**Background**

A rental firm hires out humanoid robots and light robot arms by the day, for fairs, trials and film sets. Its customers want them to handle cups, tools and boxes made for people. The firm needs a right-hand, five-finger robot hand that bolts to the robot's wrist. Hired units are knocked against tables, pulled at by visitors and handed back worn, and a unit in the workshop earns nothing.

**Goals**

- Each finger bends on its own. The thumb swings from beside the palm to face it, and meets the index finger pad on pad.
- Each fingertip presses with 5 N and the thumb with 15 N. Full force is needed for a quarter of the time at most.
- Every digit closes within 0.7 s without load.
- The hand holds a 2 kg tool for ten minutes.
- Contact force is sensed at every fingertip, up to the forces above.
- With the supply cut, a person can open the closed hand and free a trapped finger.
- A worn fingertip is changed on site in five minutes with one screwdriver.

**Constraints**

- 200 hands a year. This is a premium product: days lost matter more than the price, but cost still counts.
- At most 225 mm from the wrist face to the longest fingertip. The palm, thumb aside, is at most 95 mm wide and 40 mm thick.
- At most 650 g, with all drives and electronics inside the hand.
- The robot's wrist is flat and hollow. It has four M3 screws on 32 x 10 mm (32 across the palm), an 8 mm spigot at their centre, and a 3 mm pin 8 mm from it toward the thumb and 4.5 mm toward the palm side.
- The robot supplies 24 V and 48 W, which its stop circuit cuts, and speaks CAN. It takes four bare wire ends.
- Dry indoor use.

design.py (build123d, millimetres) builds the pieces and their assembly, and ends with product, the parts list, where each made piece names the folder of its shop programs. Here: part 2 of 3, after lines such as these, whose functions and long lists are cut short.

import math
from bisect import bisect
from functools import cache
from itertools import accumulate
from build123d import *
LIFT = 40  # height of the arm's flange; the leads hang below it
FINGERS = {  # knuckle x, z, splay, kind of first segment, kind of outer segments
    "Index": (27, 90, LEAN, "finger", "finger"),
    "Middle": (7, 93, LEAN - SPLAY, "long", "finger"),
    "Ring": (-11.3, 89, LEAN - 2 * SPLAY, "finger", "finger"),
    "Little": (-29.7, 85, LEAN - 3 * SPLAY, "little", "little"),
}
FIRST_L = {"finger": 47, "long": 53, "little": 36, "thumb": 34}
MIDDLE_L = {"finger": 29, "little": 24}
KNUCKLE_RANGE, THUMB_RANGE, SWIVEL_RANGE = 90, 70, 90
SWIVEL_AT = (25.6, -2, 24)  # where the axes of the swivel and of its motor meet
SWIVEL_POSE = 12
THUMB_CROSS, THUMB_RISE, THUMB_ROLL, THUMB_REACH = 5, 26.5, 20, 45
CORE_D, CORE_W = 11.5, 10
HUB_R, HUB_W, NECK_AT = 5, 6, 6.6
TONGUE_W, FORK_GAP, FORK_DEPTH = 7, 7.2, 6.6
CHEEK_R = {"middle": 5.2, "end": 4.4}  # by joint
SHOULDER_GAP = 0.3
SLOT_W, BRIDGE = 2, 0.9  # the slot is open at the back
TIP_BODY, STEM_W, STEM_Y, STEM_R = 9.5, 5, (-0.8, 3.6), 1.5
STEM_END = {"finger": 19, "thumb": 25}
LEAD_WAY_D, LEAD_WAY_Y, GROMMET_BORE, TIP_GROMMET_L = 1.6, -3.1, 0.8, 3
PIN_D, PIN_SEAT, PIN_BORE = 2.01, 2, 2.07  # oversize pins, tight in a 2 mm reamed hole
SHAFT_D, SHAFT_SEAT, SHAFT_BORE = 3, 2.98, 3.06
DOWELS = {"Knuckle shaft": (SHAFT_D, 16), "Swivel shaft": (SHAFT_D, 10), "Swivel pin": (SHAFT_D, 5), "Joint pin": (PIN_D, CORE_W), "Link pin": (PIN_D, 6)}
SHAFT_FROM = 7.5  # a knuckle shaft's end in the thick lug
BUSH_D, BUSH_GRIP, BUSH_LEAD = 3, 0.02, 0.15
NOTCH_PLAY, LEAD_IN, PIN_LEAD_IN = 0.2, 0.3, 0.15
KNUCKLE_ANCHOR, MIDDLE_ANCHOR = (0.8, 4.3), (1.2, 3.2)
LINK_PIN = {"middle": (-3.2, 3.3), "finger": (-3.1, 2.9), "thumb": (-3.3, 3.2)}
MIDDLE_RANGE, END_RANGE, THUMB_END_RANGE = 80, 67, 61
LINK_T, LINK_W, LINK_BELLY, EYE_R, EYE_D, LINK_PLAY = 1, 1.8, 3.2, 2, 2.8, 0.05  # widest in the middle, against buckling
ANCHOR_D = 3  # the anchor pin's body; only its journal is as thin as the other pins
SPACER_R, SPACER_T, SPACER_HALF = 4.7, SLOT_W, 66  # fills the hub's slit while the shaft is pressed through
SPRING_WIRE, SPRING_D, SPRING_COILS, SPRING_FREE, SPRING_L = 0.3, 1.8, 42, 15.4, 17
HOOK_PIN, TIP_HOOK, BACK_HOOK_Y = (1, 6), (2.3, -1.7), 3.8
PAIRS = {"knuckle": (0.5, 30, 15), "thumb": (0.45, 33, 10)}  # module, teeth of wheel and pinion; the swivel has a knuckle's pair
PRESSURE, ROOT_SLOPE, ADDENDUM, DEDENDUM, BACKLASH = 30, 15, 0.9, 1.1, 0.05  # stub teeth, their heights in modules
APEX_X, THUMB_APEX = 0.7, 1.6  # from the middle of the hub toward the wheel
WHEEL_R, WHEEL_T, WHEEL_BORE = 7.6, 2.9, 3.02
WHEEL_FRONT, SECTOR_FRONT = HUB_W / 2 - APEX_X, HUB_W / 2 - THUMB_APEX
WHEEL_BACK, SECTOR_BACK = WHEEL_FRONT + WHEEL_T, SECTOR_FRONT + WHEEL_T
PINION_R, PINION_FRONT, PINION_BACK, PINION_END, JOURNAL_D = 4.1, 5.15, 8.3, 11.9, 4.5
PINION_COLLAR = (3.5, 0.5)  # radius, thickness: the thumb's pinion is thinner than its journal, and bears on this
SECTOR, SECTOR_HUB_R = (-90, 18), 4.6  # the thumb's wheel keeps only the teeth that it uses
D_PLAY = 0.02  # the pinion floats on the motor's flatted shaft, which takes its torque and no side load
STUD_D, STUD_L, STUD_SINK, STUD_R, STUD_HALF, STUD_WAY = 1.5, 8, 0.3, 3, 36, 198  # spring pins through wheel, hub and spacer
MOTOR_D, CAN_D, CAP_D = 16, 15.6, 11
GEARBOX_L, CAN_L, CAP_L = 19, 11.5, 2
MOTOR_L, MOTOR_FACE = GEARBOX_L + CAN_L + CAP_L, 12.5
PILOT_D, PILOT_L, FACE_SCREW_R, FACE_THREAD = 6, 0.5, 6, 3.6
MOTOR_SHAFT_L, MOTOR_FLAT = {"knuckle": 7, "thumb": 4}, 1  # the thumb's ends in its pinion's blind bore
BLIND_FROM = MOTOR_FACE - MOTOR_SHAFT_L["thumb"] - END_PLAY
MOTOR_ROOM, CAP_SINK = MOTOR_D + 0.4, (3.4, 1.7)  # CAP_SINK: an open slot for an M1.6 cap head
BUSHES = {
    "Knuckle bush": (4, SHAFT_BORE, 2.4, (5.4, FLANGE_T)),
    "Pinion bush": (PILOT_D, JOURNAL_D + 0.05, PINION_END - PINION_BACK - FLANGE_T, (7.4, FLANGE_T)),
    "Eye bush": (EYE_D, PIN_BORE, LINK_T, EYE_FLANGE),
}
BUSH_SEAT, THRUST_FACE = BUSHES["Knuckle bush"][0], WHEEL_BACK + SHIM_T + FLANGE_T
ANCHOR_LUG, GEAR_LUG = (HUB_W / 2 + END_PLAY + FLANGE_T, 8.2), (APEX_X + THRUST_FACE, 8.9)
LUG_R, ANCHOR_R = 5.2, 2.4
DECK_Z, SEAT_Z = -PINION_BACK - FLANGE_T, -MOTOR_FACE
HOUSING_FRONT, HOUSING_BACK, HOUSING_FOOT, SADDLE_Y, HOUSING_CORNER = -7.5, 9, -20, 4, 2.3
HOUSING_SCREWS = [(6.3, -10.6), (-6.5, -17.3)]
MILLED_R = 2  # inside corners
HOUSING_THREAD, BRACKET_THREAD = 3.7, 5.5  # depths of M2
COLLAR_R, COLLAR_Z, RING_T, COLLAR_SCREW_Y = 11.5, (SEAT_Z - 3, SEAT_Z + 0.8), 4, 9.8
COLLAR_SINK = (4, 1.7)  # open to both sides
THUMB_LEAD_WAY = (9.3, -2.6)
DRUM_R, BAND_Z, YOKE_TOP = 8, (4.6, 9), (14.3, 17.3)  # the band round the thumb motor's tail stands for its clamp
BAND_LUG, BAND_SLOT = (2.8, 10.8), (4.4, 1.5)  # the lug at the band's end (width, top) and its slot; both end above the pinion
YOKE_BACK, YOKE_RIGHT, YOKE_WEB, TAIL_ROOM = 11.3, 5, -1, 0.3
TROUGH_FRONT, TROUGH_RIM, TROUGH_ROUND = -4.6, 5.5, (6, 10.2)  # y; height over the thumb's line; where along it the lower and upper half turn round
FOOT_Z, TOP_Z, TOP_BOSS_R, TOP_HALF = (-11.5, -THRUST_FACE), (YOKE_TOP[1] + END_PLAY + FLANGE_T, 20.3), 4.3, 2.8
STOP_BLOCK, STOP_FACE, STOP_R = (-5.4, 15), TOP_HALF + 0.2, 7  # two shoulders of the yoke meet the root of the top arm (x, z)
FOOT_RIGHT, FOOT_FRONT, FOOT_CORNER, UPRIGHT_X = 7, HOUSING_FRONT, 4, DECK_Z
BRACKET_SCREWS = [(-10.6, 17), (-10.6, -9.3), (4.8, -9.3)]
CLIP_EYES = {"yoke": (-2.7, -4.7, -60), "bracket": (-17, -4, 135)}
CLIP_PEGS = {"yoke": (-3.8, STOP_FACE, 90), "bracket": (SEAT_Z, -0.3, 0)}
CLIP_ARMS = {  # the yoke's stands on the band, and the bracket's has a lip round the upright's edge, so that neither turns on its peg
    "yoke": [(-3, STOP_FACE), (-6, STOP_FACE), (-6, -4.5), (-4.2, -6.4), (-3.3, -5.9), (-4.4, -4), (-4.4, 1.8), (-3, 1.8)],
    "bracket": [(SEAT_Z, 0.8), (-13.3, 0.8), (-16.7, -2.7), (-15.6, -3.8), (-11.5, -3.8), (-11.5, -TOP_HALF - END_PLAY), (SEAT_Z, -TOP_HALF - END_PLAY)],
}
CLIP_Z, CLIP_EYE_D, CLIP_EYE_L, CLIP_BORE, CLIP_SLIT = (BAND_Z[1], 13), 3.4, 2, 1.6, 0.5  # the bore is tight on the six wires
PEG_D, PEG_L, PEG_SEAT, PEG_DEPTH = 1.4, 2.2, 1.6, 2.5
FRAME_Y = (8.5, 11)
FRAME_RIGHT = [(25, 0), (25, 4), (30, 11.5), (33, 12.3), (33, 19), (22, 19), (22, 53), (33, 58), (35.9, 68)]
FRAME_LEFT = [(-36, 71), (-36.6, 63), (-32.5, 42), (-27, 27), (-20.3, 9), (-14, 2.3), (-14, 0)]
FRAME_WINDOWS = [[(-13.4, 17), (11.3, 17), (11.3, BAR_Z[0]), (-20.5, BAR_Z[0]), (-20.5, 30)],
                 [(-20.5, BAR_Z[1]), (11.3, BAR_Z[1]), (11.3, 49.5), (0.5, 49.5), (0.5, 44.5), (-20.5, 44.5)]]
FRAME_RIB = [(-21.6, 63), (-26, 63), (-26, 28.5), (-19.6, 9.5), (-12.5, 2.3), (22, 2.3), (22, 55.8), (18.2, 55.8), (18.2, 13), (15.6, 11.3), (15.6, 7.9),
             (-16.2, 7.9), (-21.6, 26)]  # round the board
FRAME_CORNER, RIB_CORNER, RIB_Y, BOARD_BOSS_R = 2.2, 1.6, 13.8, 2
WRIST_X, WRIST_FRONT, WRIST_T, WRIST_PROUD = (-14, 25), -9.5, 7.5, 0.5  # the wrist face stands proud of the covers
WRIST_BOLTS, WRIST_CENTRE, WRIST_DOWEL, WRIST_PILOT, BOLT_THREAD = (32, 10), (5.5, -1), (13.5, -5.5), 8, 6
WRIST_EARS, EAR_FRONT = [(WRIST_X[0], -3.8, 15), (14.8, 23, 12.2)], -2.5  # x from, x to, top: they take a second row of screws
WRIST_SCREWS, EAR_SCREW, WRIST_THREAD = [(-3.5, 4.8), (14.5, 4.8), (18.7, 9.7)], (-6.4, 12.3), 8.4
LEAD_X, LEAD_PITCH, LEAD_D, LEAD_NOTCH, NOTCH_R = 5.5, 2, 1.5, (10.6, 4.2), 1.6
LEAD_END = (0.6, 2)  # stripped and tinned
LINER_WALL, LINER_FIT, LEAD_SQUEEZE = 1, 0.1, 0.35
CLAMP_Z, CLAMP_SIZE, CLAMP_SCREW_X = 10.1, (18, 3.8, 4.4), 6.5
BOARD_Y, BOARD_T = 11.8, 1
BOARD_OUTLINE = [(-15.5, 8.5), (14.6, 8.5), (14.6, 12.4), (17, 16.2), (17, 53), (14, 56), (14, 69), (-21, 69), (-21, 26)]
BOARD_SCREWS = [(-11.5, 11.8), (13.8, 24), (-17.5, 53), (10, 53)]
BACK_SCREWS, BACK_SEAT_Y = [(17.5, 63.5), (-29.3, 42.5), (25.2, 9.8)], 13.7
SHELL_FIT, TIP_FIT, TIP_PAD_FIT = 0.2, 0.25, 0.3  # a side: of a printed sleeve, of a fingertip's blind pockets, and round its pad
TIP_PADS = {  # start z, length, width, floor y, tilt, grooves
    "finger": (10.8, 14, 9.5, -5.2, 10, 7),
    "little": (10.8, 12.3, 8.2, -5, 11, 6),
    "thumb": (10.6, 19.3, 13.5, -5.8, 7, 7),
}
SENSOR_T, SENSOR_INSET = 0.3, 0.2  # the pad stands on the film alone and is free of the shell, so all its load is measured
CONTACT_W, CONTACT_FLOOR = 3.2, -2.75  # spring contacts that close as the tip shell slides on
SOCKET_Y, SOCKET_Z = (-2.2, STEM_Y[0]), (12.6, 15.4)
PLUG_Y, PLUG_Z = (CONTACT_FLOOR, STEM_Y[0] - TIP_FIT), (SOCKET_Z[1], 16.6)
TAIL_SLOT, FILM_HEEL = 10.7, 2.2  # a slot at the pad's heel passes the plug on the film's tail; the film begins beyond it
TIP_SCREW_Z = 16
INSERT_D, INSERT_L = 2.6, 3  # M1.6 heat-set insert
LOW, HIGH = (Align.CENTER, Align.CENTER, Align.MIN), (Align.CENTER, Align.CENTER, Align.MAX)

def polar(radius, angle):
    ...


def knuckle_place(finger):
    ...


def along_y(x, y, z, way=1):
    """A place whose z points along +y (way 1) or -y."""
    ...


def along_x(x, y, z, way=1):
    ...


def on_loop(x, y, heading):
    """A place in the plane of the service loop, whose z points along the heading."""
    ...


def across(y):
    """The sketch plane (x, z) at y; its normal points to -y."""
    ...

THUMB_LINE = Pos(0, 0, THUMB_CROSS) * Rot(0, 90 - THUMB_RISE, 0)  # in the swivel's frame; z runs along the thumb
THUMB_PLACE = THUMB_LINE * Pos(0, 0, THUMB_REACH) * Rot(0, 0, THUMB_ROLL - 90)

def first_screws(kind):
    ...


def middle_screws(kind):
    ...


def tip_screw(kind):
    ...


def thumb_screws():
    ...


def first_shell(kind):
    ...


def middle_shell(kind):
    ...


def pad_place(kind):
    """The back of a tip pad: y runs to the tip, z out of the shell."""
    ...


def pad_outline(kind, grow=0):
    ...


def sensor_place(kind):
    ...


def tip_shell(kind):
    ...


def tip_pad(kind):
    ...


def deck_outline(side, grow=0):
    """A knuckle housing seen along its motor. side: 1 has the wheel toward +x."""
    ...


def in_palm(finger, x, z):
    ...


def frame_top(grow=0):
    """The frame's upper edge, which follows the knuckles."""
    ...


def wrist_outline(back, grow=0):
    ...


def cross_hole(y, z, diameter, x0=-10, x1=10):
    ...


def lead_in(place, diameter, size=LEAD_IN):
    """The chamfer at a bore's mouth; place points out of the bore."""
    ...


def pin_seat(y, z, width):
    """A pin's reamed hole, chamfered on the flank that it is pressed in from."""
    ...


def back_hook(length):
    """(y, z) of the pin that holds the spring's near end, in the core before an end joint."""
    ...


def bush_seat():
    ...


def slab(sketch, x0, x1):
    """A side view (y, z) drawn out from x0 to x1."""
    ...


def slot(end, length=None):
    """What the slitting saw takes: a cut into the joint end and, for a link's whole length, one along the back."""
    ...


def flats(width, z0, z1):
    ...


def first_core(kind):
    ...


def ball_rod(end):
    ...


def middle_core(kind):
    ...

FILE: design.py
@cache
def tip_core(kind):
    end = STEM_END[kind]
    with BuildPart() as core:
        add(ball_rod(TIP_BODY))
        with Locations((0, sum(STEM_Y) / 2, TIP_BODY)):
            Box(STEM_W, STEM_Y[1] - STEM_Y[0], end - TIP_BODY, align=LOW)
        fillet([edge for edge in core.edges().filter_by(Axis.X) if abs(edge.center().Z - TIP_BODY) < 0.01], STEM_R)
        add(flats(CORE_W, 0, end), mode=Mode.SUBTRACT)
        add(flats(TONGUE_W, -CORE_D, CHEEK_R["end"] + SHOULDER_GAP), mode=Mode.SUBTRACT)
        add(slot("tip"), mode=Mode.SUBTRACT)
        add(bush_seat(), mode=Mode.SUBTRACT)
        add(pin_seat(*LINK_PIN[kind], TONGUE_W), mode=Mode.SUBTRACT)
        add(cross_hole(*TIP_HOOK, HOOK_PIN[0]), mode=Mode.SUBTRACT)
        with Locations((0, LEAD_WAY_Y, TIP_BODY)):
            Cylinder(LEAD_WAY_D / 2, TIP_GROMMET_L, align=HIGH, mode=Mode.SUBTRACT)
        with Locations(along_y(0, STEM_Y[0], TIP_SCREW_Z)):
            Cylinder(0.8, CORE_D, align=LOW, mode=Mode.SUBTRACT)  # M1.6
    return core.part


def link_ends(anchor, length, pin):
    return Vector(0, *anchor), Vector(0, pin[0], length + pin[1])


def link_outline(span):
    half, neck = LINK_W / 2, 3 * EYE_R
    with BuildSketch() as outline:
        with BuildLine():
            for way in (1, -1):
                Line((0, way * half), (neck, way * half))
                ThreePointArc((neck, way * half), (span / 2, way * LINK_BELLY / 2), (span - neck, way * half))
                Line((span - neck, way * half), (span, way * half))
            for x in (0, span):
                Line((x, -half), (x, half))
        make_face()
        with Locations((0, 0), (span, 0)):
            Circle(EYE_R)
        fillet([v for v in outline.vertices() if abs(abs(v.Y) - half) < 0.01 and min(v.X, span - v.X) < EYE_R], 1)
    return outline.sketch


@cache
def link(span):
    with BuildPart() as strip:
        extrude(link_outline(span), LINK_T)
        with Locations((0, 0), (span, 0)):
            Cylinder(EYE_D / 2, LINK_T, align=LOW, mode=Mode.SUBTRACT)
    return strip.part


def link_span(ends):
    return (ends[1] - ends[0]).length


def link_place(ends, side=1):
    return Plane(ends[0] + Vector(side * (LINK_PLAY - SLOT_W / 2), 0, 0), x_dir=ends[1] - ends[0], z_dir=(side, 0, 0)).location


FIRST_LINKS = {kind: link_ends(KNUCKLE_ANCHOR, length, LINK_PIN["thumb" if kind == "thumb" else "middle"]) for kind, length in FIRST_L.items()}
END_LINKS = {kind: link_ends(MIDDLE_ANCHOR, length, LINK_PIN["finger"]) for kind, length in MIDDLE_L.items()}
BUSH_L = (TONGUE_W - SLOT_W) / 2


@cache
def make_bush():
    with BuildPart() as bush:
        Cylinder((BUSH_D + BUSH_GRIP) / 2, BUSH_L, align=LOW)
        chamfer(bush.edges().group_by(Axis.Z)[-1], BUSH_LEAD)
        Cylinder(PIN_BORE / 2, BUSH_L, align=LOW, mode=Mode.SUBTRACT)
    return bush.part


@cache
def flanged_bush(name):
    """Its seat begins at z = 0."""
    seat, bore, length, (flange, thick) = BUSHES[name]
    with BuildPart() as bush:
        Cylinder((seat + BUSH_GRIP) / 2, length, align=LOW)
        chamfer(bush.edges().group_by(Axis.Z)[-1], BUSH_LEAD * min(length, 2))
        Cylinder(flange / 2, thick, align=HIGH)
        Cylinder(bore / 2, 4 * length, mode=Mode.SUBTRACT)
    return bush.part


ANCHOR_BODY, ANCHOR_JOURNAL = ANCHOR_LUG[1] - SLOT_W / 2, SLOT_W - 2 * LINK_PLAY


@cache
def make_anchor_pin():
    with BuildPart() as pin:
        Cylinder((ANCHOR_D + BUSH_GRIP) / 2, ANCHOR_BODY, align=LOW)
        chamfer(pin.edges().group_by(Axis.Z)[-1], LEAD_IN)
        Cylinder(PIN_SEAT / 2, ANCHOR_BODY + ANCHOR_JOURNAL, align=LOW)
        chamfer(pin.edges().group_by(Axis.Z)[-1], LEAD_IN)
    return pin.part


def spacer_outline():
    with BuildSketch() as outline:
        Circle(SPACER_R)
        Polygon((0, 0), polar(4 * SPACER_R, -SPACER_HALF), polar(4 * SPACER_R, SPACER_HALF), align=None, mode=Mode.INTERSECT)
        Circle(SHAFT_D / 2 + 0.05, mode=Mode.SUBTRACT)
    return outline.sketch


@cache
def make_knuckle_spacer():
    with BuildPart() as spacer:
        extrude(spacer_outline(), SPACER_T)
        with PolarLocations(STUD_R, 2, -STUD_HALF, 4 * STUD_HALF):
            Cylinder(STUD_D / 2, SPACER_T, align=LOW, mode=Mode.SUBTRACT)
    return spacer.part


# ---------------------------------------------------------------- bevel gears

def flank(module, teeth, mate):
    """Root, pitch and tip point of a flank, each as (angle from the axis, angle round it from the tooth's middle).
    Involute on the back cone; at the root it runs out straight, and never undercuts."""
    cone, pitch_angle, pressure = module * math.hypot(teeth, mate) / 2, math.atan2(teeth, mate), math.radians(PRESSURE)
    pitch_r = cone * math.tan(pitch_angle)
    root_r, tip_r, half_pitch = pitch_r - DEDENDUM * module, pitch_r + ADDENDUM * module, math.pi * module / (2 * pitch_r)
    base_r, involute = pitch_r * math.cos(pressure), lambda angle: math.tan(angle) - angle
    half = lambda r: half_pitch / 2 - BACKLASH / (4 * pitch_r) + involute(pressure) - involute(math.acos(base_r / r))
    foot_r = max(root_r, base_r)
    root_gap = root_r * (half_pitch - half(foot_r)) - (foot_r - root_r) * math.tan(math.radians(ROOT_SLOPE))
    points = (root_r, half_pitch - root_gap / root_r), (pitch_r, half(pitch_r)), (tip_r, half(tip_r))
    return [(math.degrees(pitch_angle + math.atan((r - pitch_r) / cone)), math.degrees(turn) / math.cos(pitch_angle)) for r, turn in points]


def bevel_teeth(module, teeth, mate, z0, z1):
    """A toothed cone about z with its apex at the origin and a tooth toward x."""
    def side(tooth, way, z):
        return [Vector(*polar(z * math.tan(math.radians(lean)), tooth * 360 / teeth + way * turn), z) for lean, turn in flank(module, teeth, mate)]

    def outline(z):
        edges = []
        for tooth in range(teeth):
            rising, falling = side(tooth, -1, z), side(tooth, 1, z)
            edges += [Edge.make_three_point_arc(*rising), Edge.make_line(rising[-1], falling[-1]),
                      Edge.make_three_point_arc(*falling[::-1]), Edge.make_line(falling[0], side(tooth + 1, -1, z)[0])]
        return Wire(edges)

    return Solid.make_loft([outline(z0), outline(z1)], ruled=True)


def bevel_wheel(pair, front):
    back = front + WHEEL_T
    with BuildPart() as wheel:
        with Locations((0, 0, front)):
            Cylinder(WHEEL_R, WHEEL_T, align=LOW)
        add(bevel_teeth(*PAIRS[pair], front - 0.5, back + 0.5), mode=Mode.INTERSECT)
        Cylinder(WHEEL_BORE / 2, 2 * back, align=LOW, mode=Mode.SUBTRACT)
        with PolarLocations(STUD_R, 2, -STUD_HALF, 4 * STUD_HALF):
            Cylinder(STUD_D / 2, 2 * back, align=LOW, mode=Mode.SUBTRACT)
    return wheel.part


@cache
def make_bevel_wheel():
    return bevel_wheel("knuckle", WHEEL_FRONT)


@cache
def make_bevel_sector():
    first, last = SECTOR
    with BuildPart() as sector:
        add(bevel_wheel("thumb", SECTOR_FRONT))
        with BuildSketch():
            Circle(SECTOR_HUB_R)
            Polygon((0, 0), *[polar(2 * WHEEL_R, angle) for angle in (first, (first + last) / 2, last)], align=None)
        extrude(amount=2 * SECTOR_BACK, mode=Mode.INTERSECT)
    return sector.part


def d_section(grow=0):
    with BuildSketch() as outline:
        Circle(SHAFT_D / 2 + grow)
        with Locations((MOTOR_FLAT + grow, 0)):
            Rectangle(SHAFT_D, 2 * SHAFT_D, align=(Align.MIN, Align.CENTER), mode=Mode.SUBTRACT)
    return outline.sketch


def pinion_teeth(pair, back):
    module, wheel, teeth = PAIRS[pair]
    with BuildPart() as cone:
        with Locations((0, 0, PINION_FRONT)):
            Cylinder(PINION_R, back - PINION_FRONT, align=LOW)
        add(bevel_teeth(module, teeth, wheel, PINION_FRONT - 0.5, back + 0.5), mode=Mode.INTERSECT)
    return cone.part


@cache
def make_bevel_pinion():
    with BuildPart() as pinion:
        add(pinion_teeth("knuckle", PINION_BACK))
        with Locations((0, 0, PINION_BACK)):
            Cylinder(JOURNAL_D / 2, PINION_END - PINION_BACK, align=LOW)
        extrude(d_section(D_PLAY / 2), PINION_END, mode=Mode.SUBTRACT)
    return pinion.part


@cache
def make_thumb_pinion():
    with BuildPart() as pinion:
        add(pinion_teeth("thumb", PINION_BACK - PINION_COLLAR[1]))
        with Locations((0, 0, PINION_BACK)):
            Cylinder(*PINION_COLLAR, align=HIGH)
            Cylinder(JOURNAL_D / 2, PINION_END - PINION_BACK, align=LOW)
        extrude(Plane.XY.offset(BLIND_FROM) * d_section(D_PLAY / 2), PINION_END - BLIND_FROM, mode=Mode.SUBTRACT)
    return pinion.part


# ---------------------------------------------------------------- housings

def lug_outline(gear):
    """A lug and its leg, seen along the joint."""
    with BuildSketch() as outline:
        Circle(LUG_R)
        if not gear:
            with Locations(KNUCKLE_ANCHOR):
                Circle(ANCHOR_R)
            way = math.degrees(math.atan2(*KNUCKLE_ANCHOR[::-1]))
            spread = math.degrees(math.acos((LUG_R - ANCHOR_R) / math.hypot(*KNUCKLE_ANCHOR)))
            big, small = ([Vector(*centre) + Vector(*polar(r, way + turn)) for turn in (-spread, spread)] for centre, r in (((0, 0), LUG_R), (KNUCKLE_ANCHOR, ANCHOR_R)))
            Polygon(big[0], small[0], small[1], big[1], align=None)
        Rectangle(2 * LUG_R, -DECK_Z, align=(Align.CENTER, Align.MAX))
        with Locations((0, DECK_Z)):
            Rectangle(-2 * HOUSING_FRONT, 1, align=(Align.CENTER, Align.MAX))
        fillet([v for v in outline.vertices() if abs(v.Y - DECK_Z) < 0.01 and abs(v.X) < LUG_R + 0.01], MILLED_R)
    return outline.sketch


def motor_seat():
    """The holes of a deck, about a pinion's axis: one bore for the pinion's bush and the motor's pilot, and two sunk screws."""
    with BuildPart() as holes:
        with Locations((0, 0, DECK_Z)):
            Cylinder(PILOT_D / 2, DECK_Z - SEAT_Z, align=HIGH)
            with Locations((0, FACE_SCREW_R), (0, -FACE_SCREW_R)):
                Cylinder(0.9, DECK_Z - SEAT_Z, align=HIGH)
        with BuildSketch(Plane.XY.offset(DECK_Z)):
            for way in (1, -1):
                SlotCenterPoint((0, 1.5 * way * FACE_SCREW_R), (0, way * FACE_SCREW_R), CAP_SINK[0])
        extrude(amount=-CAP_SINK[1])
        add(lead_in(Pos(0, 0, DECK_Z), PILOT_D))
    return holes.part


@cache
def knuckle_housing(side):
    """Two lugs on a deck that the motor is screwed to. side: 1 a finger's, -1 the thumb's."""
    foot, apex = (HOUSING_FOOT, APEX_X) if side > 0 else (COLLAR_Z[1], -THUMB_APEX)
    with BuildPart() as housing:
        extrude(Plane.XY.offset(foot) * deck_outline(side), DECK_Z - foot)
        add(slab(lug_outline(True), side * GEAR_LUG[0], side * GEAR_LUG[1]))
        add(slab(lug_outline(False), -side * ANCHOR_LUG[0], -side * ANCHOR_LUG[1]))
        extrude(deck_outline(side), 30, both=True, mode=Mode.INTERSECT)
        if side > 0:
            with BuildSketch(Plane.YZ):  # a saddle is left behind the motor
                with Locations((SADDLE_Y, SEAT_Z)):
                    RectangleRounded(20, 20, MILLED_R, align=Align.MAX)
            extrude(amount=15, both=True, mode=Mode.SUBTRACT)
            with Locations(*[along_y(x, HOUSING_BACK, z, -1) for x, z in HOUSING_SCREWS]):
                Cylinder(1, HOUSING_THREAD, align=LOW, mode=Mode.SUBTRACT)  # M2
        else:
            with Locations((0, 0, COLLAR_Z[0])):
                Cylinder(COLLAR_R, COLLAR_Z[1] - COLLAR_Z[0], align=LOW)
                with Locations((0, COLLAR_SCREW_Y), (0, -COLLAR_SCREW_Y)):
                    Cylinder(0.9, COLLAR_Z[1] - COLLAR_Z[0], align=LOW, mode=Mode.SUBTRACT)
                    with Locations((0, 0, COLLAR_Z[1] - COLLAR_Z[0])):
                        Cylinder(COLLAR_SINK[0] / 2, COLLAR_SINK[1], align=HIGH, mode=Mode.SUBTRACT)
                with Locations(THUMB_LEAD_WAY):
                    Cylinder(LEAD_WAY_D / 2, COLLAR_Z[1] - COLLAR_Z[0], align=LOW, mode=Mode.SUBTRACT)
        with Locations((apex, 0, SEAT_Z)):
            Cylinder(MOTOR_ROOM / 2, 20, align=HIGH, mode=Mode.SUBTRACT)
        add(Pos(apex, 0, 0) * motor_seat(), mode=Mode.SUBTRACT)
        add(cross_hole(0, 0, BUSH_SEAT), mode=Mode.SUBTRACT)  # its bushes go in from between the lugs, and carry the lead-in
        add(cross_hole(*KNUCKLE_ANCHOR, ANCHOR_D, *sorted((0, -side * 10))), mode=Mode.SUBTRACT)
        add(lead_in(along_x(-side * ANCHOR_LUG[1], *KNUCKLE_ANCHOR, -side), ANCHOR_D, PIN_LEAD_IN), mode=Mode.SUBTRACT)
    return housing.part


RING_FROM = THUMB_REACH + COLLAR_Z[0] - RING_T  # along the thumb from the swivel
THUMB_MOTOR = THUMB_PLACE * Pos(-THUMB_APEX, 0, SEAT_Z)  # its face, in the swivel's frame
SWIVEL_STUD_WAY, RING_THREAD = 180, 4.6


def swivel_studs():
    return [polar(STUD_R, SWIVEL_STUD_WAY + way * STUD_HALF) for way in (1, -1)]


def drum_outline():
    """The yoke from above: round, and drawn out to its back."""
    tangent = math.degrees(math.atan2(YOKE_BACK, YOKE_WEB) + math.acos(DRUM_R / math.hypot(YOKE_BACK, YOKE_WEB)))
    with BuildSketch() as outline:
        Circle(DRUM_R)
        Polygon((0, 0), (DRUM_R, 0), (DRUM_R, YOKE_BACK), (YOKE_WEB, YOKE_BACK), polar(DRUM_R, tangent), align=None)
    return outline.sketch


def beside_thumb(along, over):
    """(x, z) in the swivel's frame of a point so far along the thumb's line, and so far over it."""
    point = (THUMB_LINE * Pos(-over, 0, along)).position
    return point.X, point.Z


def rim_at(x):
    """(x, z) of a point on the trough's rim."""
    return x, THUMB_CROSS + (TROUGH_RIM + x * math.sin(math.radians(THUMB_RISE))) / math.cos(math.radians(THUMB_RISE))

def trough():
    """From the post to the ring: square at its root, and round from where the thumb's shell covers it."""
    keel = beside_thumb(RING_FROM, -COLLAR_R - 1)
    slope, floor = math.tan(math.radians(THUMB_RISE)), -WHEEL_FRONT
    with BuildPart() as corners:
        for start, way in zip(TROUGH_ROUND, (Align.MIN, Align.MAX)):
            with Locations(THUMB_LINE * Pos(0, 0, start)):
                Box(2 * COLLAR_R, 4 * COLLAR_R, RING_FROM, align=(way, Align.CENTER, Align.MIN))
        with Locations(THUMB_LINE):
            Cylinder(COLLAR_R, 2 * RING_FROM, align=LOW, mode=Mode.SUBTRACT)
    with BuildPart() as arm:
        with BuildSketch(across(YOKE_BACK)):
            Polygon((0, floor), (keel[0] - (keel[1] - floor) / slope, floor), keel, beside_thumb(RING_FROM, TROUGH_RIM), rim_at(0), align=None)
        extrude(amount=YOKE_BACK - TROUGH_FRONT)
        add(corners.part, mode=Mode.SUBTRACT)
    return arm.part


@cache
def make_swivel_yoke():
    """A C round the tail of the thumb's motor, with a seat for a stub shaft above and below, and a trough to the ring that carries the thumb."""
    lug_w, lug_top = BAND_LUG
    with BuildPart() as yoke:
        with BuildSketch(Plane.XY.offset(-WHEEL_FRONT)):
            Circle(HUB_R)
            with Locations((YOKE_WEB, 0)):
                Rectangle(YOKE_RIGHT - YOKE_WEB, YOKE_BACK, align=Align.MIN)
        extrude(amount=BAND_Z[0] + WHEEL_FRONT)
        extrude(Plane.XY.offset(BAND_Z[0]) * drum_outline(), YOKE_TOP[1] - BAND_Z[0])
        with Locations((0, -DRUM_R, BAND_Z[0])):
            Box(lug_w, DRUM_R, lug_top - BAND_Z[0], align=Align.MIN)
        with BuildSketch(across(STOP_FACE)) as mouth:  # open to the front, for the motor's leads
            Polygon((-2 * DRUM_R, BAND_Z[1]), (0, BAND_Z[1]), (0, lug_top), (lug_w, lug_top), (lug_w, BAND_Z[0]), (2 * DRUM_R, BAND_Z[0]),
                    (2 * DRUM_R, YOKE_TOP[0]), (-2 * DRUM_R, YOKE_TOP[0]), align=None)
            fillet(mouth.vertices().sort_by_distance((0, BAND_Z[1], 0))[0], NOTCH_R)
        extrude(amount=2 * DRUM_R, mode=Mode.SUBTRACT)
        with BuildSketch(across(-HUB_R)):
            with Locations((lug_w / 2, (BAND_Z[0] + lug_top) / 2)):
                SlotOverall(*BAND_SLOT, rotation=90)
        extrude(amount=DRUM_R, mode=Mode.SUBTRACT)
        with BuildSketch(Plane.XY.offset(YOKE_TOP[0])) as relief:  # the top keeps a boss and the two shoulders that stop the swivel
            Rectangle(3 * DRUM_R, 3 * DRUM_R)
            Circle(TOP_BOSS_R, mode=Mode.SUBTRACT)
            Polygon((-STOP_R, STOP_FACE), (STOP_FACE, STOP_FACE), (STOP_FACE, -STOP_R), (2 * DRUM_R, -STOP_R), (2 * DRUM_R, 2 * DRUM_R), (-STOP_R, 2 * DRUM_R), align=None, mode=Mode.SUBTRACT)
            fillet([v for v in relief.vertices() if math.hypot(v.X, v.Y) < TOP_BOSS_R + 0.01], NOTCH_R)
        extrude(amount=DRUM_R, mode=Mode.SUBTRACT)
        with Locations((YOKE_RIGHT, 0, 0)):
            Box(DRUM_R, 40, 40, align=(Align.MIN, Align.CENTER, Align.CENTER), mode=Mode.SUBTRACT)
        add(trough())
        with Locations(THUMB_PLACE * Pos(0, 0, COLLAR_Z[0])):
            Cylinder(COLLAR_R, RING_T, align=HIGH)
            with Locations((0, COLLAR_SCREW_Y), (0, -COLLAR_SCREW_Y)):
                Cylinder(0.8, RING_THREAD, align=HIGH, mode=Mode.SUBTRACT)  # M1.6
            with Locations(THUMB_LEAD_WAY):
                Cylinder(LEAD_WAY_D / 2, RING_T, align=HIGH, mode=Mode.SUBTRACT)
        split(bisect_by=across(YOKE_BACK))
        with Locations(*[THUMB_PLACE * seat for seat in thumb_screws()]):
            Cylinder(0.8, COLLAR_R, align=HIGH, mode=Mode.SUBTRACT)  # M1.6
        with Locations(THUMB_MOTOR):
            Cylinder(MOTOR_ROOM / 2, MOTOR_L - CAP_L + TAIL_ROOM, align=HIGH, mode=Mode.SUBTRACT)
            Cylinder(CAP_D / 2 + TAIL_ROOM, MOTOR_L + TAIL_ROOM, align=HIGH, mode=Mode.SUBTRACT)
        ends = beside_thumb(RING_FROM, TROUGH_RIM), rim_at(YOKE_RIGHT)
        fillet([yoke.edges().filter_by(Axis.Y).sort_by_distance((x, YOKE_BACK, z))[0] for x, z in ends], MILLED_R)
        Cylinder(SHAFT_SEAT / 2, 3 * YOKE_TOP[1], mode=Mode.SUBTRACT)  # both seats, reamed in line
        add([lead_in(face, SHAFT_SEAT, PIN_LEAD_IN) for face in (Pos(0, 0, YOKE_TOP[1]), Pos(0, 0, -WHEEL_FRONT) * Rot(180, 0, 0))], mode=Mode.SUBTRACT)
        with Locations(*[(x, y, -WHEEL_BACK) for x, y in swivel_studs()]):
            Cylinder(STUD_D / 2, STUD_L + 0.5, align=LOW, mode=Mode.SUBTRACT)
        with Locations(on_loop(*CLIP_PEGS["yoke"])):
            Cylinder(PEG_SEAT / 2, PEG_DEPTH, align=LOW, mode=Mode.SUBTRACT)
    return yoke.part


BRACKET_BACK = FRAME_Y[0] - SWIVEL_AT[1]


@cache
def make_swivel_bracket():
    with BuildPart() as bracket:
        with BuildSketch(Plane.XY.offset(FOOT_Z[0])) as foot:
            with Locations((SEAT_Z, FOOT_FRONT)):
                Rectangle(FOOT_RIGHT - SEAT_Z, BRACKET_BACK - FOOT_FRONT, align=Align.MIN)
            fillet(foot.vertices().group_by(Axis.X)[-1].sort_by(Axis.Y)[0], FOOT_CORNER)
        extrude(amount=FOOT_Z[1] - FOOT_Z[0])
        with BuildSketch(Plane.XY.offset(TOP_Z[0])):
            Circle(TOP_BOSS_R)
            Rectangle(-SEAT_Z, 2 * TOP_HALF, align=(Align.MAX, Align.CENTER))
        extrude(amount=TOP_Z[1] - TOP_Z[0])
        with Locations((SEAT_Z, 0, STOP_BLOCK[1])):
            Box(STOP_BLOCK[0] - SEAT_Z, 2 * TOP_HALF, TOP_Z[0] - STOP_BLOCK[1], align=(Align.MIN, Align.CENTER, Align.MIN))
        with BuildSketch(Plane.YZ.offset(SEAT_Z)):
            with Locations((-TOP_HALF, FOOT_Z[0])):
                Rectangle(BRACKET_BACK + TOP_HALF, TOP_Z[1] - FOOT_Z[0], align=Align.MIN)
            Circle(-FOOT_FRONT)
            with Locations((FOOT_FRONT, FOOT_Z[0])):
                Rectangle(-FOOT_FRONT, -FOOT_Z[0], align=Align.MIN)
        extrude(amount=UPRIGHT_X - SEAT_Z)
        inside = bracket.edges().filter_by(Axis.Y).filter_by_position(Axis.X, UPRIGHT_X - 0.01, UPRIGHT_X + 0.01)
        fillet([edge for edge in inside if FOOT_Z[1] - 0.01 < edge.center().Z < STOP_BLOCK[1] + 0.01], MILLED_R)
        add(Rot(0, 90, 0) * motor_seat(), mode=Mode.SUBTRACT)
        Cylinder(BUSH_SEAT / 2, 3 * TOP_Z[1], mode=Mode.SUBTRACT)
        with Locations(*[along_y(x, BRACKET_BACK, z, -1) for x, z in BRACKET_SCREWS]):
            Cylinder(1, BRACKET_THREAD, align=LOW, mode=Mode.SUBTRACT)  # M2
        with Locations(on_loop(*CLIP_PEGS["bracket"])):
            Cylinder(PEG_SEAT / 2, UPRIGHT_X - SEAT_Z, align=LOW, mode=Mode.SUBTRACT)
    return bracket.part


@cache
def wire_clip(host):
    """A slit eye on a pegged arm. It holds one end of the service loop to the yoke or the bracket."""
    eye, peg = on_loop(*CLIP_EYES[host]), on_loop(*CLIP_PEGS[host])
    with BuildPart() as clip:
        with BuildSketch(Plane.XY.offset(CLIP_Z[0])):
            Polygon(*CLIP_ARMS[host], align=None)
        extrude(amount=CLIP_Z[1] - CLIP_Z[0])
        with Locations(peg):
            Cylinder(PEG_D / 2, PEG_L, align=LOW)
        chamfer(clip.edges().filter_by(GeomType.CIRCLE).sort_by(Axis(peg))[-1], LEAD_IN)
        with Locations(eye):
            Cylinder(CLIP_EYE_D / 2, CLIP_EYE_L)
            Cylinder(CLIP_BORE / 2, CLIP_EYE_L, mode=Mode.SUBTRACT)
            Box(CLIP_EYE_D, CLIP_SLIT, CLIP_EYE_L, align=(Align.MAX, Align.CENTER, Align.CENTER), mode=Mode.SUBTRACT)
        add([lead_in(eye * Rot(turn, 0, 0) * Pos(0, 0, CLIP_EYE_L / 2), CLIP_BORE) for turn in (0, 180)], mode=Mode.SUBTRACT)
    return clip.part


# ---------------------------------------------------------------- frame

def housing_screws():
    return [in_palm(finger, x, z) for finger in FINGERS for x, z in HOUSING_SCREWS]


def bracket_screws():
    return [(SWIVEL_AT[0] + x, SWIVEL_AT[2] + z) for x, z in BRACKET_SCREWS]


def clamp_screws():
    return [(LEAD_X + way * CLAMP_SCREW_X, CLAMP_Z) for way in (1, -1)]


def countersink(place, diameter):
    """Room for an ISO 10642 screw whose head lies flush at place."""
    with BuildPart() as room:
        with Locations(place):
            Cone(diameter / 2, 1.12 * diameter, 0.62 * diameter, align=HIGH)
            Cylinder(0.55 * diameter, RIB_Y - FRAME_Y[0], align=HIGH)
    return room.part


@cache
def make_frame():
    with BuildPart() as frame:
        with BuildSketch(across(FRAME_Y[1])) as outline:
            Polygon(*FRAME_RIGHT, *frame_top(), *FRAME_LEFT, align=None)
            for window in FRAME_WINDOWS:
                Polygon(*window, align=None, mode=Mode.SUBTRACT)
            fillet([v for v in outline.vertices() if 1 < v.Y < 66], FRAME_CORNER)
        extrude(amount=FRAME_Y[1] - FRAME_Y[0])
        for finger in FINGERS:  # a seat whose ledge sets each housing's splay
            with Locations(knuckle_place(finger) * Pos(0.35, HOUSING_BACK, HOUSING_FOOT - 0.05)):
                Box(21, 2, 30, align=(Align.CENTER, Align.MAX, Align.MIN), mode=Mode.SUBTRACT)
        with BuildSketch(across(RIB_Y)) as rib:
            Polygon(*FRAME_RIB, align=None)
            fillet(rib.vertices(), RIB_CORNER)
        extrude(amount=RIB_Y - FRAME_Y[1])
        with Locations(*[along_y(x, FRAME_Y[1], z) for x, z in BOARD_SCREWS]):
            Cylinder(BOARD_BOSS_R, BOARD_Y - FRAME_Y[1], align=LOW)
        with Locations(*[along_y(x, FRAME_Y[0], z) for x, z in BOARD_SCREWS + clamp_screws()]):
            Cylinder(1, 5, align=LOW, mode=Mode.SUBTRACT)  # M2
        with Locations(*[along_y(x, FRAME_Y[0], z) for x, z in BACK_SCREWS]):
            Cylinder(0.8, 5, align=LOW, mode=Mode.SUBTRACT)  # M1.6
        for points, y, diameter in ((housing_screws() + bracket_screws(), FRAME_Y[1], 2), (WRIST_SCREWS, RIB_Y, 2.5), ([EAR_SCREW], FRAME_Y[1], 2.5)):
            for x, z in points:
                add(countersink(along_y(x, y, z), diameter), mode=Mode.SUBTRACT)
    return frame.part


def wrist_bolts():
    return [(WRIST_CENTRE[0] + i * WRIST_BOLTS[0] / 2, WRIST_CENTRE[1] + j * WRIST_BOLTS[1] / 2) for i in (1, -1) for j in (1, -1)]


@cache
def make_wrist_plate():
    """The face for the arm's adapter: a pilot hole, a dowel hole and four threads. The leads leave through it, into the hollow wrist."""
    with BuildPart() as plate:
        with BuildSketch(Plane.XY.offset(-WRIST_PROUD)):
            add(wrist_outline(FRAME_Y[0]))
            with Locations((LEAD_X, FRAME_Y[0])):
                RectangleRounded(LEAD_NOTCH[0], 2 * LEAD_NOTCH[1], NOTCH_R, mode=Mode.SUBTRACT)
            with Locations(WRIST_CENTRE):
                Circle(WRIST_PILOT / 2, mode=Mode.SUBTRACT)  # 8 H7
            with Locations(WRIST_DOWEL):
                Circle(1.5, mode=Mode.SUBTRACT)  # 3 H7
        extrude(amount=WRIST_T + WRIST_PROUD)
        for x0, x1, top in WRIST_EARS:
            with Locations((x0, EAR_FRONT, WRIST_T)):
                Box(x1 - x0, FRAME_Y[0] - EAR_FRONT, top - WRIST_T, align=Align.MIN)
        with Locations(*[(x, y, -WRIST_PROUD) for x, y in wrist_bolts()]):
            Cylinder(1.5, BOLT_THREAD, align=LOW, mode=Mode.SUBTRACT)  # M3
        with Locations(*[along_y(x, FRAME_Y[0], z, -1) for x, z in [*WRIST_SCREWS, EAR_SCREW]]):
            Cylinder(1.25, WRIST_THREAD, align=LOW, mode=Mode.SUBTRACT)  # M2.5
    return plate.part


def lead_xs():
    return [LEAD_X + (k - 1.5) * LEAD_PITCH for k in range(4)]


@cache
def make_lead_grommet():
    """Lines the wrist plate's notch; its tongue lies under the leads in the clamp."""
    back, way = (Align.CENTER, Align.MAX, Align.MIN), 4 * LEAD_PITCH
    with BuildPart() as liner:
        with Locations((LEAD_X, FRAME_Y[0], 0.2)):
            Box(LEAD_NOTCH[0] - 2 * LINER_FIT, LEAD_NOTCH[1] - LINER_FIT, WRIST_T - 0.2, align=back)
        fillet(liner.edges().filter_by(Axis.Z).group_by(Axis.Y)[0], NOTCH_R)
        with Locations((LEAD_X, FRAME_Y[0], WRIST_T)):
            Box(way - 2 * LINER_FIT, LINER_WALL, CLAMP_Z + CLAMP_SIZE[2] / 2 - WRIST_T, align=back)
        with Locations((LEAD_X, FRAME_Y[0] - LINER_WALL, 0)):
            Box(way, LEAD_D + 0.3, WRIST_T, align=back, mode=Mode.SUBTRACT)
    return liner.part


@cache
def make_lead_clamp():
    width, thick, high = CLAMP_SIZE
    with BuildPart() as clamp:
        with Locations((LEAD_X, FRAME_Y[0], CLAMP_Z)):
            Box(width, thick, high, align=(Align.CENTER, Align.MAX, Align.CENTER))
            Box(4 * LEAD_PITCH, LINER_WALL + LEAD_D - LEAD_SQUEEZE, high, align=(Align.CENTER, Align.MAX, Align.CENTER), mode=Mode.SUBTRACT)
        with Locations(*[along_y(x, FRAME_Y[0], z, -1) for x, z in clamp_screws()]):
            Cylinder(1.15, thick, align=LOW, mode=Mode.SUBTRACT)
    return clamp.part


BOARD_PLACE = along_y(0, BOARD_Y, 0)  # the board's x is the hand's, its y the hand's -z


@cache
def make_board():
    with BuildPart() as board:
        with BuildSketch():
            Polygon(*[(x, -z) for x, z in BOARD_OUTLINE[::-1]], align=None)
            with Locations(*[(x, -z) for x, z in BOARD_SCREWS]):
                Circle(1.1, mode=Mode.SUBTRACT)
        extrude(amount=BOARD_T)
    return board.part


# ---------------------------------------------------------------- bought pieces

@cache
def motor_case(pair):
    """Alike for both pairs. The leads leave the side of the encoder's cap, toward -y."""
    with BuildPart() as motor:
        Cylinder((PILOT_D - 0.02) / 2, PILOT_L, align=LOW)
        Cylinder(MOTOR_D / 2, GEARBOX_L, align=HIGH)
        Cylinder(CAN_D / 2, GEARBOX_L + CAN_L, align=HIGH)
        Cylinder(CAP_D / 2, MOTOR_L, align=HIGH)
        with Locations((0, FACE_SCREW_R), (0, -FACE_SCREW_R)):
            Cylinder(0.8, FACE_THREAD, align=HIGH, mode=Mode.SUBTRACT)  # M1.6
        Cylinder(SHAFT_D / 2 + 0.03, 8, mode=Mode.SUBTRACT)
    return motor.part


@cache
def motor_shaft(pair):
    with BuildPart() as shaft:
        with Locations((0, 0, PILOT_L)):
            Cylinder(SHAFT_D / 2, 4, align=HIGH)
        extrude(d_section(), MOTOR_SHAFT_L[pair])
    return shaft.part


@cache
def tube(outer, bore, length):
    with BuildPart() as body:
        Cylinder(outer / 2, length, align=LOW)
        Cylinder(bore / 2, length, align=LOW, mode=Mode.SUBTRACT)
    return body.part


@cache
def dowel(diameter, length):
    with BuildPart() as pin:
        Cylinder(diameter / 2, length, align=LOW)
        chamfer(pin.edges().filter_by(GeomType.CIRCLE), diameter / 10)
    return pin.part


@cache
def spring_pin(diameter, length):
    """ISO 8752, as it sits in its hole."""
    wall = diameter / 5
    with BuildPart() as pin:
        Cylinder(diameter / 2, length, align=HIGH)
        chamfer(pin.edges().filter_by(GeomType.CIRCLE), wall / 2)
        Cylinder(diameter / 2 - wall, length, align=HIGH, mode=Mode.SUBTRACT)
        Box(0.6 * wall, diameter, length, align=(Align.CENTER, Align.MAX, Align.MAX), mode=Mode.SUBTRACT)
    return pin.part


@cache
def screw(head, diameter, length):
    """head: "pan" ISO 7045, "cap" ISO 4762, "flat" ISO 10642."""
    with BuildPart() as body:
        Cylinder(diameter / 2, length, align=HIGH)
        chamfer(body.edges().group_by(Axis.Z)[0], 0.12 * diameter)
        if head == "pan":
            Cylinder(diameter, 0.8 * diameter, align=LOW)
            chamfer(body.edges().group_by(Axis.Z)[-1], 0.4 * diameter)
            with Locations(*[Pos(0, 0, 0.8 * diameter) * Rot(0, 0, turn) for turn in (0, 90)]):
                Box(1.05 * diameter, 0.25 * diameter, 0.45 * diameter, align=HIGH, mode=Mode.SUBTRACT)
        else:
            top = diameter if head == "cap" else 0
            if head == "cap":
                Cylinder(0.94 * diameter, diameter, align=LOW)
            if head == "flat":
                Cone(diameter / 2, 1.12 * diameter, 0.62 * diameter, align=HIGH)
            with BuildSketch(Plane.XY.offset(top)):
                RegularPolygon({"cap": 0.375, "flat": 0.31}[head] * diameter, 6, major_radius=False)
            extrude(amount=-0.5 * diameter, mode=Mode.SUBTRACT)
    return body.part


@cache
def make_insert():
    with BuildPart() as insert:
        Cylinder(INSERT_D / 2, INSERT_L, align=HIGH)
        Cylinder(0.8, INSERT_L, align=HIGH, mode=Mode.SUBTRACT)
    return insert.part


@cache
def force_sensor(kind):
    with BuildPart() as film:
        extrude(pad_outline(kind, -SENSOR_INSET), SENSOR_T)
        split(bisect_by=across(FILM_HEEL), keep=Keep.BOTTOM)
    return film.part


@cache
def contact_block(ys, zs):
    with BuildPart() as block:
        Box(CONTACT_W, ys[1] - ys[0], zs[1] - zs[0], align=(Align.CENTER, Align.MIN, Align.MIN))
    return block.part


@cache
def make_lead_end():
    with BuildPart() as strands:
        Cylinder(LEAD_END[0] / 2, LEAD_END[1], align=LOW)
    return strands.part


@cache
def top_plug(ways):
    """A JST SH top-entry socket with its plug in it."""
    with BuildPart() as pair:
        Box(ways + 2, 2.9, 4.25, align=LOW)
        with Locations((0, 0, 4.25)):
            Box(ways + 1, 2.4, 2, align=LOW)
            with Locations((0, 1.2, 0)):
                Box(ways - 1, 0.5, 2, align=LOW)  # key
    return pair.part


@cache
def side_plug(width, deep, high):
    """A side-entry socket with its plug in it; the leads leave toward -y."""
    with BuildPart() as pair:
        Box(width, deep, high, align=LOW)
        with Locations((0, -deep / 2 - 1, 0.15 * high)):
            Box(width - 1, 2, 0.8 * high, align=LOW)
    return pair.part


# ---------------------------------------------------------------- the pieces of each family

def make_knuckle_housing():
    return knuckle_housing(1)


def make_thumb_housing():
    return knuckle_housing(-1)


def make_yoke_wire_clip():
    return wire_clip("yoke")


def make_bracket_wire_clip():
    return wire_clip("bracket")


def make_knuckle_bush():
    return flanged_bush("Knuckle bush")


def make_pinion_bush():
    return flanged_bush("Pinion bush")


def make_eye_bush():
    return flanged_bush("Eye bush")


def make_opening_spring():
    return tube(SPRING_D, SPRING_D - 2 * SPRING_WIRE, SPRING_L)


def make_finger_first_core():
    return first_core("finger")


def make_finger_first_link():
    return link(link_span(FIRST_LINKS["finger"]))


def make_finger_first_shell():
    return first_shell("finger")


def make_long_first_core():
    return first_core("long")


def make_long_first_link():
    return link(link_span(FIRST_LINKS["long"]))


def make_long_first_shell():
    return first_shell("long")


def make_little_first_core():
    return first_core("little")


def make_little_first_link():
    return link(link_span(FIRST_LINKS["little"]))


def make_little_first_shell():
    return first_shell("little")


def make_thumb_first_core():
    return first_core("thumb")


def make_thumb_first_link():
    return link(link_span(FIRST_LINKS["thumb"]))


def make_thumb_first_shell():
    return first_shell("thumb")


def make_finger_middle_core():
    return middle_core("finger")


def make_finger_end_link():
    return link(link_span(END_LINKS["finger"]))


def make_finger_middle_shell():
    return middle_shell("finger")


def make_little_middle_core():
    return middle_core("little")


def make_little_end_link():
    return link(link_span(END_LINKS["little"]))


def make_little_middle_shell():
    return middle_shell("little")


def make_finger_tip_core():
    return tip_core("finger")


def make_thumb_tip_core():
    return tip_core("thumb")


def make_finger_tip_shell():
    return tip_shell("finger")


def make_finger_tip_pad():
    return tip_pad("finger")


def make_little_tip_shell():
    return tip_shell("little")


def make_little_tip_pad():
    return tip_pad("little")


def make_thumb_tip_shell():
    return tip_shell("thumb")


def make_thumb_tip_pad():
    return tip_pad("thumb")


# ---------------------------------------------------------------- the hand, put together

HAND = Pos(0, 0, LIFT)
SWIVEL = HAND * Pos(*SWIVEL_AT)
POST = SWIVEL * Rot(0, 0, -SWIVEL_POSE)
THUMB = POST * THUMB_PLACE
X, Y, Z = Vector(1, 0, 0), Vector(0, 1, 0), Vector(0, 0, 1)
# The gear motor, at the shaft of its three planetary stages. It is 73% efficient and drives back. Its figures are those of its class, from no data sheet.
VOLTS, MOTOR_OHMS, GEARBOX_RATIO, MOTOR_RPM = 24, 80, 216, 72  # without load
MOTOR_RATED, MOTOR_PEAK = 0.45, 0.5  # N m: the first at 0.22 A and a quarter's duty, the second for two seconds
TORQUE_PER_AMP, IDLE_AMPS = 2.2, 0.015
PEAK_AMPS = 0.235  # mean current at the bridges' limit: 0.48 N m
HOLD_AMPS = 0.11  # 0.97 W, the rated mean. With the gears' friction it holds 1.4 N m at a knuckle and 2.5 at the thumb; without any, 0.66 and 1.09.
MESH_YIELD = {"knuckle": 0.8, "thumb": 0.73}  # of a bevel pair and its bushes, at a friction of 0.1
DRIVE_PIECES = {"knuckle": ("Gear motor", "Bevel pinion"), "thumb": ("Thumb gear motor", "Thumb pinion")}
copies, bodies = {}, {"palm": []}
joins, joints, loops, couples, springs, drives, tools, loads, cables = [], [], [], [], [], [], [], [], []


def spot(place, point=(0, 0, 0)):
    return [round(v, 4) for v in (place * Pos(*point)).position]


def way_of(place, way):
    return [round(v, 6) for v in (place * Pos(*way)).position - place.position]


def put(piece, place, body="palm"):
    """Adds a copy to a body and gives its name."""
    copies.setdefault(piece, []).append(place)
    name = f"{piece}-{len(copies[piece])}"
    bodies.setdefault(body, []).append(name)
    return name


def step(names, place, way, travel=20):
    return {"put": [names] if isinstance(names, str) else list(names), "from": way_of(place, way), "travel": travel}


def screwed(piece, place, body="palm", travel=12):
    return step(put(piece, place, body), place, Z, travel)


def group(name, first, *steps):
    return {"group": name, "steps": [{"put": [first] if isinstance(first, str) else list(first)}, *steps]}


def hinge(name, on, moves, place, way=X, **more):
    joints.append({"name": name, "type": "hinge", "on": on, "moves": moves, "at": spot(place), "axis": way_of(place, way), **more})


def facing(place, z_dir, x_dir):
    return place * Plane((0, 0, 0), x_dir=x_dir, z_dir=z_dir).location


def pressed(piece, place, host, body, way=-Z, travel=6):
    """A piece that is pressed into its host; way points to where it comes from."""
    name = put(piece, place, body)
    joins.append([name, host, "press"])
    return step(name, place, way, travel)


def drive(joint, pair, place, wheel_way, motor_way, lead_way, housing, fixed, wheel, sense):
    """Gear motor and pinion of one driven joint; the axes of the bevel pair meet at place. Gives the steps that fit them to their housing."""
    deck, rotor = facing(place, -motor_way, lead_way.cross(motor_way)), f"{joint} pinion"
    (unit, gear), (_, wheel_teeth, teeth) = DRIVE_PIECES[pair], PAIRS[pair]
    ratio, phase = wheel_teeth / teeth, ((270 - STUD_WAY) * wheel_teeth / 360 + (teeth + 1) / 2) % 1 * 360 / teeth  # phase sets a tooth into the wheel's gap
    motor = put(unit, deck * Pos(0, 0, SEAT_Z), fixed)
    output = put(f"{unit} shaft", facing(place, -motor_way, -wheel_way) * Rot(0, 0, phase) * Pos(0, 0, SEAT_Z), rotor)
    pinion = put(gear, facing(place, motor_way, -wheel_way) * Rot(0, 0, -phase), rotor)
    hinge(rotor, fixed, rotor, place, motor_way)
    couples.append({"follows": rotor, "drive": joint, "ratio": -sense * ratio, "between": [pinion, wheel]})
    rated, peak = (round(torque * ratio * MESH_YIELD[pair], 2) for torque in (MOTOR_RATED, TORQUE_PER_AMP * (PEAK_AMPS - IDLE_AMPS)))
    loaded_rpm = MOTOR_RPM * (1 - MOTOR_RATED / TORQUE_PER_AMP / (VOLTS / MOTOR_OHMS - IDLE_AMPS))  # at the rated torque
    drives.append({"joint": joint, "by": [motor, output], "rated": rated, "peak": peak, "speed": round(6 * loaded_rpm / ratio)})
    return [pressed("Pinion bush", deck * Pos(0, 0, DECK_Z) * Rot(180, 0, 0), housing, fixed, travel=15), step([motor, output], place, motor_way),
            *[screwed("Motor screw", deck * Pos(0, way * FACE_SCREW_R, DECK_Z - CAP_SINK[1]), fixed, 18) for way in (1, -1)], step(pinion, place, -motor_way, 18)]


def geared(gear, place, hosts, body):
    """A bevel wheel with its apex at place, pinned to its hosts, and the shim that sticks to its back with grease."""
    wheel, steps, back = put(gear, place, body), [], SECTOR_BACK if gear == "Bevel sector" else WHEEL_BACK
    for way in (1, -1):
        stud = put("Wheel pin", place * Rot(0, 0, way * STUD_HALF) * Pos(STUD_R, 0, back - STUD_SINK), body)
        joins.extend([stud, host, "press"] for host in (wheel, *hosts))
        steps.append(step(stud, place, Z, 10))
    return wheel, [step(wheel, place, Z, 8), *steps, step(put("Wheel shim", place * Pos(0, 0, back), body), place, Z, 4)]


def knuckle_bush(place, housing, body, way_out):
    """It goes in from between the lugs, and its flange takes the thrust."""
    bush = put("Knuckle bush", place, body)
    joins.append([bush, housing, "press"])
    return {"put": [bush], "path": [way_of(place, -3.5 * Z), way_out]}


def bonded_clip(kind, place, host, body):
    """Its peg and the faces that it stands on are bonded with epoxy."""
    clip = put(f"{kind.title()} wire clip", place, body)
    joins.append([clip, host, "glue"])
    return step(clip, place * on_loop(*CLIP_PEGS[kind]), -Z)


def bushed_link(piece, place, span, body):
    strip = put(piece, place, body)
    return group(body, strip, *[pressed("Eye bush", place * Pos(x, 0, LINK_T) * Rot(180, 0, 0), strip, body, travel=4) for x in (0, span)])


def tongue(core, place, body, link_body, pin_at):
    """A core with its two bushes and the link that turns it."""
    loops.append({"between": [link_body, body], "at": spot(place, (0, *pin_at)), "axis": way_of(place, X)})
    return [*[pressed("Bush", place * along_x(way * TONGUE_W / 2, 0, 0, -way), core, body) for way in (1, -1)], step(f"@{link_body}", place, -Z, 16),
            pressed("Link pin", place * along_x(-DOWELS["Link pin"][1] / 2, *pin_at), core, body, Z, 10)]


def pinned(place, at, core, body):
    return pressed("Joint pin", place * along_x(-CORE_W / 2, *at), core, body, Z, 12)


def hook_pin(place, at, core, body):
    return pressed("Hook pin", place * along_x(HOOK_PIN[1] / 2, *at), core, body, Z, 10)


def opening_spring(place, length, body, tip_body):
    """It lies along the back of the core at place, and reaches into the tip's core."""
    near, far = Vector(0, *back_hook(length)), Vector(0, TIP_HOOK[0], length + TIP_HOOK[1])
    axis = place * Plane((near + far) / 2, z_dir=far - near).location * Pos(0, 0, -SPRING_L / 2)
    spring = put("Opening spring", axis, body)
    springs.append({"copy": spring, "from": [body, spot(axis)], "to": [tip_body, spot(axis, (0, 0, SPRING_L))]})
    return step(spring, place, Y, 10)

def digit(name, place, first, outer, housing, fixed):
    """A finger or the thumb from its knuckle on. Gives the steps that build its chain aside, those for its drive, and the rest."""
    thumb, low = first == "thumb", name.lower()
    side, swing, pair, apex_x = (-1, THUMB_RANGE, "thumb", -THUMB_APEX) if thumb else (1, KNUCKLE_RANGE, "knuckle", APEX_X)
    knuckle, one, two, three, first_link, end_link = (f"{low} {what}" for what in ("knuckle", "first", "middle", "tip", "first link", "end link"))
    second = place * Pos(0, 0, FIRST_L[first])
    last = second if thumb else second * Pos(0, 0, MIDDLE_L[outer])
    core, tip = put(f"{first.title()} first core", place, one), put("Thumb tip core" if thumb else "Finger tip core", last, three)
    socket, plug = put("Tip socket", last * Pos(0, SOCKET_Y[0], SOCKET_Z[0]), three), put("Tip plug", last * Pos(0, PLUG_Y[0], PLUG_Z[0]), three)
    joins.append([socket, tip, "glue"])
    fittings = [pressed("Tip grommet", last * Pos(0, LEAD_WAY_Y, TIP_BODY - TIP_GROMMET_L), tip, three, Z, 20), step(socket, last, -Y, 8)]
    hinge(knuckle, fixed, one, place, range=[0, swing])
    hinge(first_link, fixed, first_link, place * Pos(0, *KNUCKLE_ANCHOR))
    chain = [bushed_link(f"{first.title()} first link", place * link_place(FIRST_LINKS[first], side), link_span(FIRST_LINKS[first]), first_link)]
    sleeves = [(f"{first.title()} first shell", place, one, first_screws(first))]
    if thumb:
        hinge(f"{low} end joint", one, three, last, range=[0, THUMB_END_RANGE])
        chain.append(group(three, tip, *fittings, *tongue(tip, last, three, first_link, LINK_PIN["thumb"]),
                           opening_spring(place, FIRST_L[first], one, three), hook_pin(last, TIP_HOOK, tip, three)))
        onto = [step(f"@{three}", place, Z, 50), pinned(last, (0, 0), core, one), hook_pin(place, back_hook(FIRST_L[first]), core, one)]
    else:
        middle = put(f"{outer.title()} middle core", second, two)
        hinge(f"{low} middle joint", one, two, second, range=[0, MIDDLE_RANGE])
        hinge(end_link, one, end_link, second * Pos(0, *MIDDLE_ANCHOR))
        hinge(f"{low} end joint", two, three, last, range=[0, END_RANGE])
        chain += [bushed_link(f"{outer.title()} end link", second * link_place(END_LINKS[outer]), link_span(END_LINKS[outer]), end_link),
                  group(three, tip, *fittings, *tongue(tip, last, three, end_link, LINK_PIN["finger"]),
                        opening_spring(second, MIDDLE_L[outer], two, three), hook_pin(last, TIP_HOOK, tip, three)),
                  group(two, middle, *tongue(middle, second, two, first_link, LINK_PIN["middle"]), step(f"@{three}", place, Z, 42),
                        pinned(last, (0, 0), middle, two), hook_pin(second, back_hook(MIDDLE_L[outer]), middle, two))]
        onto = [step(f"@{two}", place, Z, 66), pinned(second, (0, 0), core, one), pinned(second, MIDDLE_ANCHOR, core, one)]
        sleeves.append((f"{outer.title()} middle shell", second, two, middle_screws(outer)))

    stud_way, apex = Vector(0, *polar(1, STUD_WAY)), place * Pos(apex_x, 0, 0)
    spacer = put("Knuckle spacer", facing(place, X, stud_way) * Pos(0, 0, -SPACER_T / 2), one)
    wheel, wheel_steps = geared("Bevel sector" if thumb else "Bevel wheel", facing(apex, side * X, stud_way), (core, spacer), one)
    chain.append(group(one, core, *onto, step(spacer, place, stud_way, 10), *wheel_steps))
    driving = [*drive(knuckle, pair, apex, side * X, -Z, -Y, housing, fixed, wheel, side),
               *[knuckle_bush(place * along_x(way * lug[0], 0, 0, way), housing, fixed, way_of(place, 12 * Z)) for way, lug in ((side, GEAR_LUG), (-side, ANCHOR_LUG))]]

    pocket = last * pad_place(outer)
    shell, pad = put(f"{outer.title()} tip shell", last, three), put(f"{outer.title()} tip pad", pocket, three)
    sensor = put(f"{outer.title()} force sensor" if outer != "finger" else "Force sensor", last * sensor_place(outer), three)
    joins.extend([[plug, shell, "glue"], [sensor, shell, "glue"], [pad, sensor, "glue"]])
    through_slot = {"put": [plug], "path": [way_of(last, (TAIL_SLOT + TIP_FIT - PLUG_Z[0]) * Z), way_of(last, -10 * Y)]}
    chain.append(group(f"{low} fingertip", shell, through_slot, step(sensor, pocket, Z, 8), step(pad, pocket, Z, 8)))
    rest = [step(f"@{one}", place, Z, 20), pressed("Knuckle shaft", place * along_x(-side * SHAFT_FROM, 0, 0, side), core, one, Z, 25),
            pressed("Anchor pin", place * along_x(-side * ANCHOR_LUG[1], *KNUCKLE_ANCHOR, side), housing, fixed, travel=20)]
    for piece, at, body, screws in sleeves:
        rest += [step(put(piece, at, body), place, Z, 100), *[screwed("Shell screw", at * seat, body, 8) for seat in screws]]
    rest += [step(f"@{low} fingertip", place, Z, 40), screwed("Shell screw", last * tip_screw(outer), three, 8)]
    tools.append({"on": pad, "at": spot(pocket, (0, TIP_PADS[outer][1] / 2, 3)), "payload_kg": 1 if thumb else 0.5})
    loads.append({"on": pad, "at": tools[-1]["at"], "newtons": 15 if thumb else 5, "way": way_of(place, Y)})
    return chain, driving, rest


def finger_unit(name):
    place = HAND * knuckle_place(name)
    housing = put("Knuckle housing", place)
    chain, driving, rest = digit(name, place, *FINGERS[name][3:], housing, "palm")
    return [*chain, group(name, housing, *driving, *rest)]
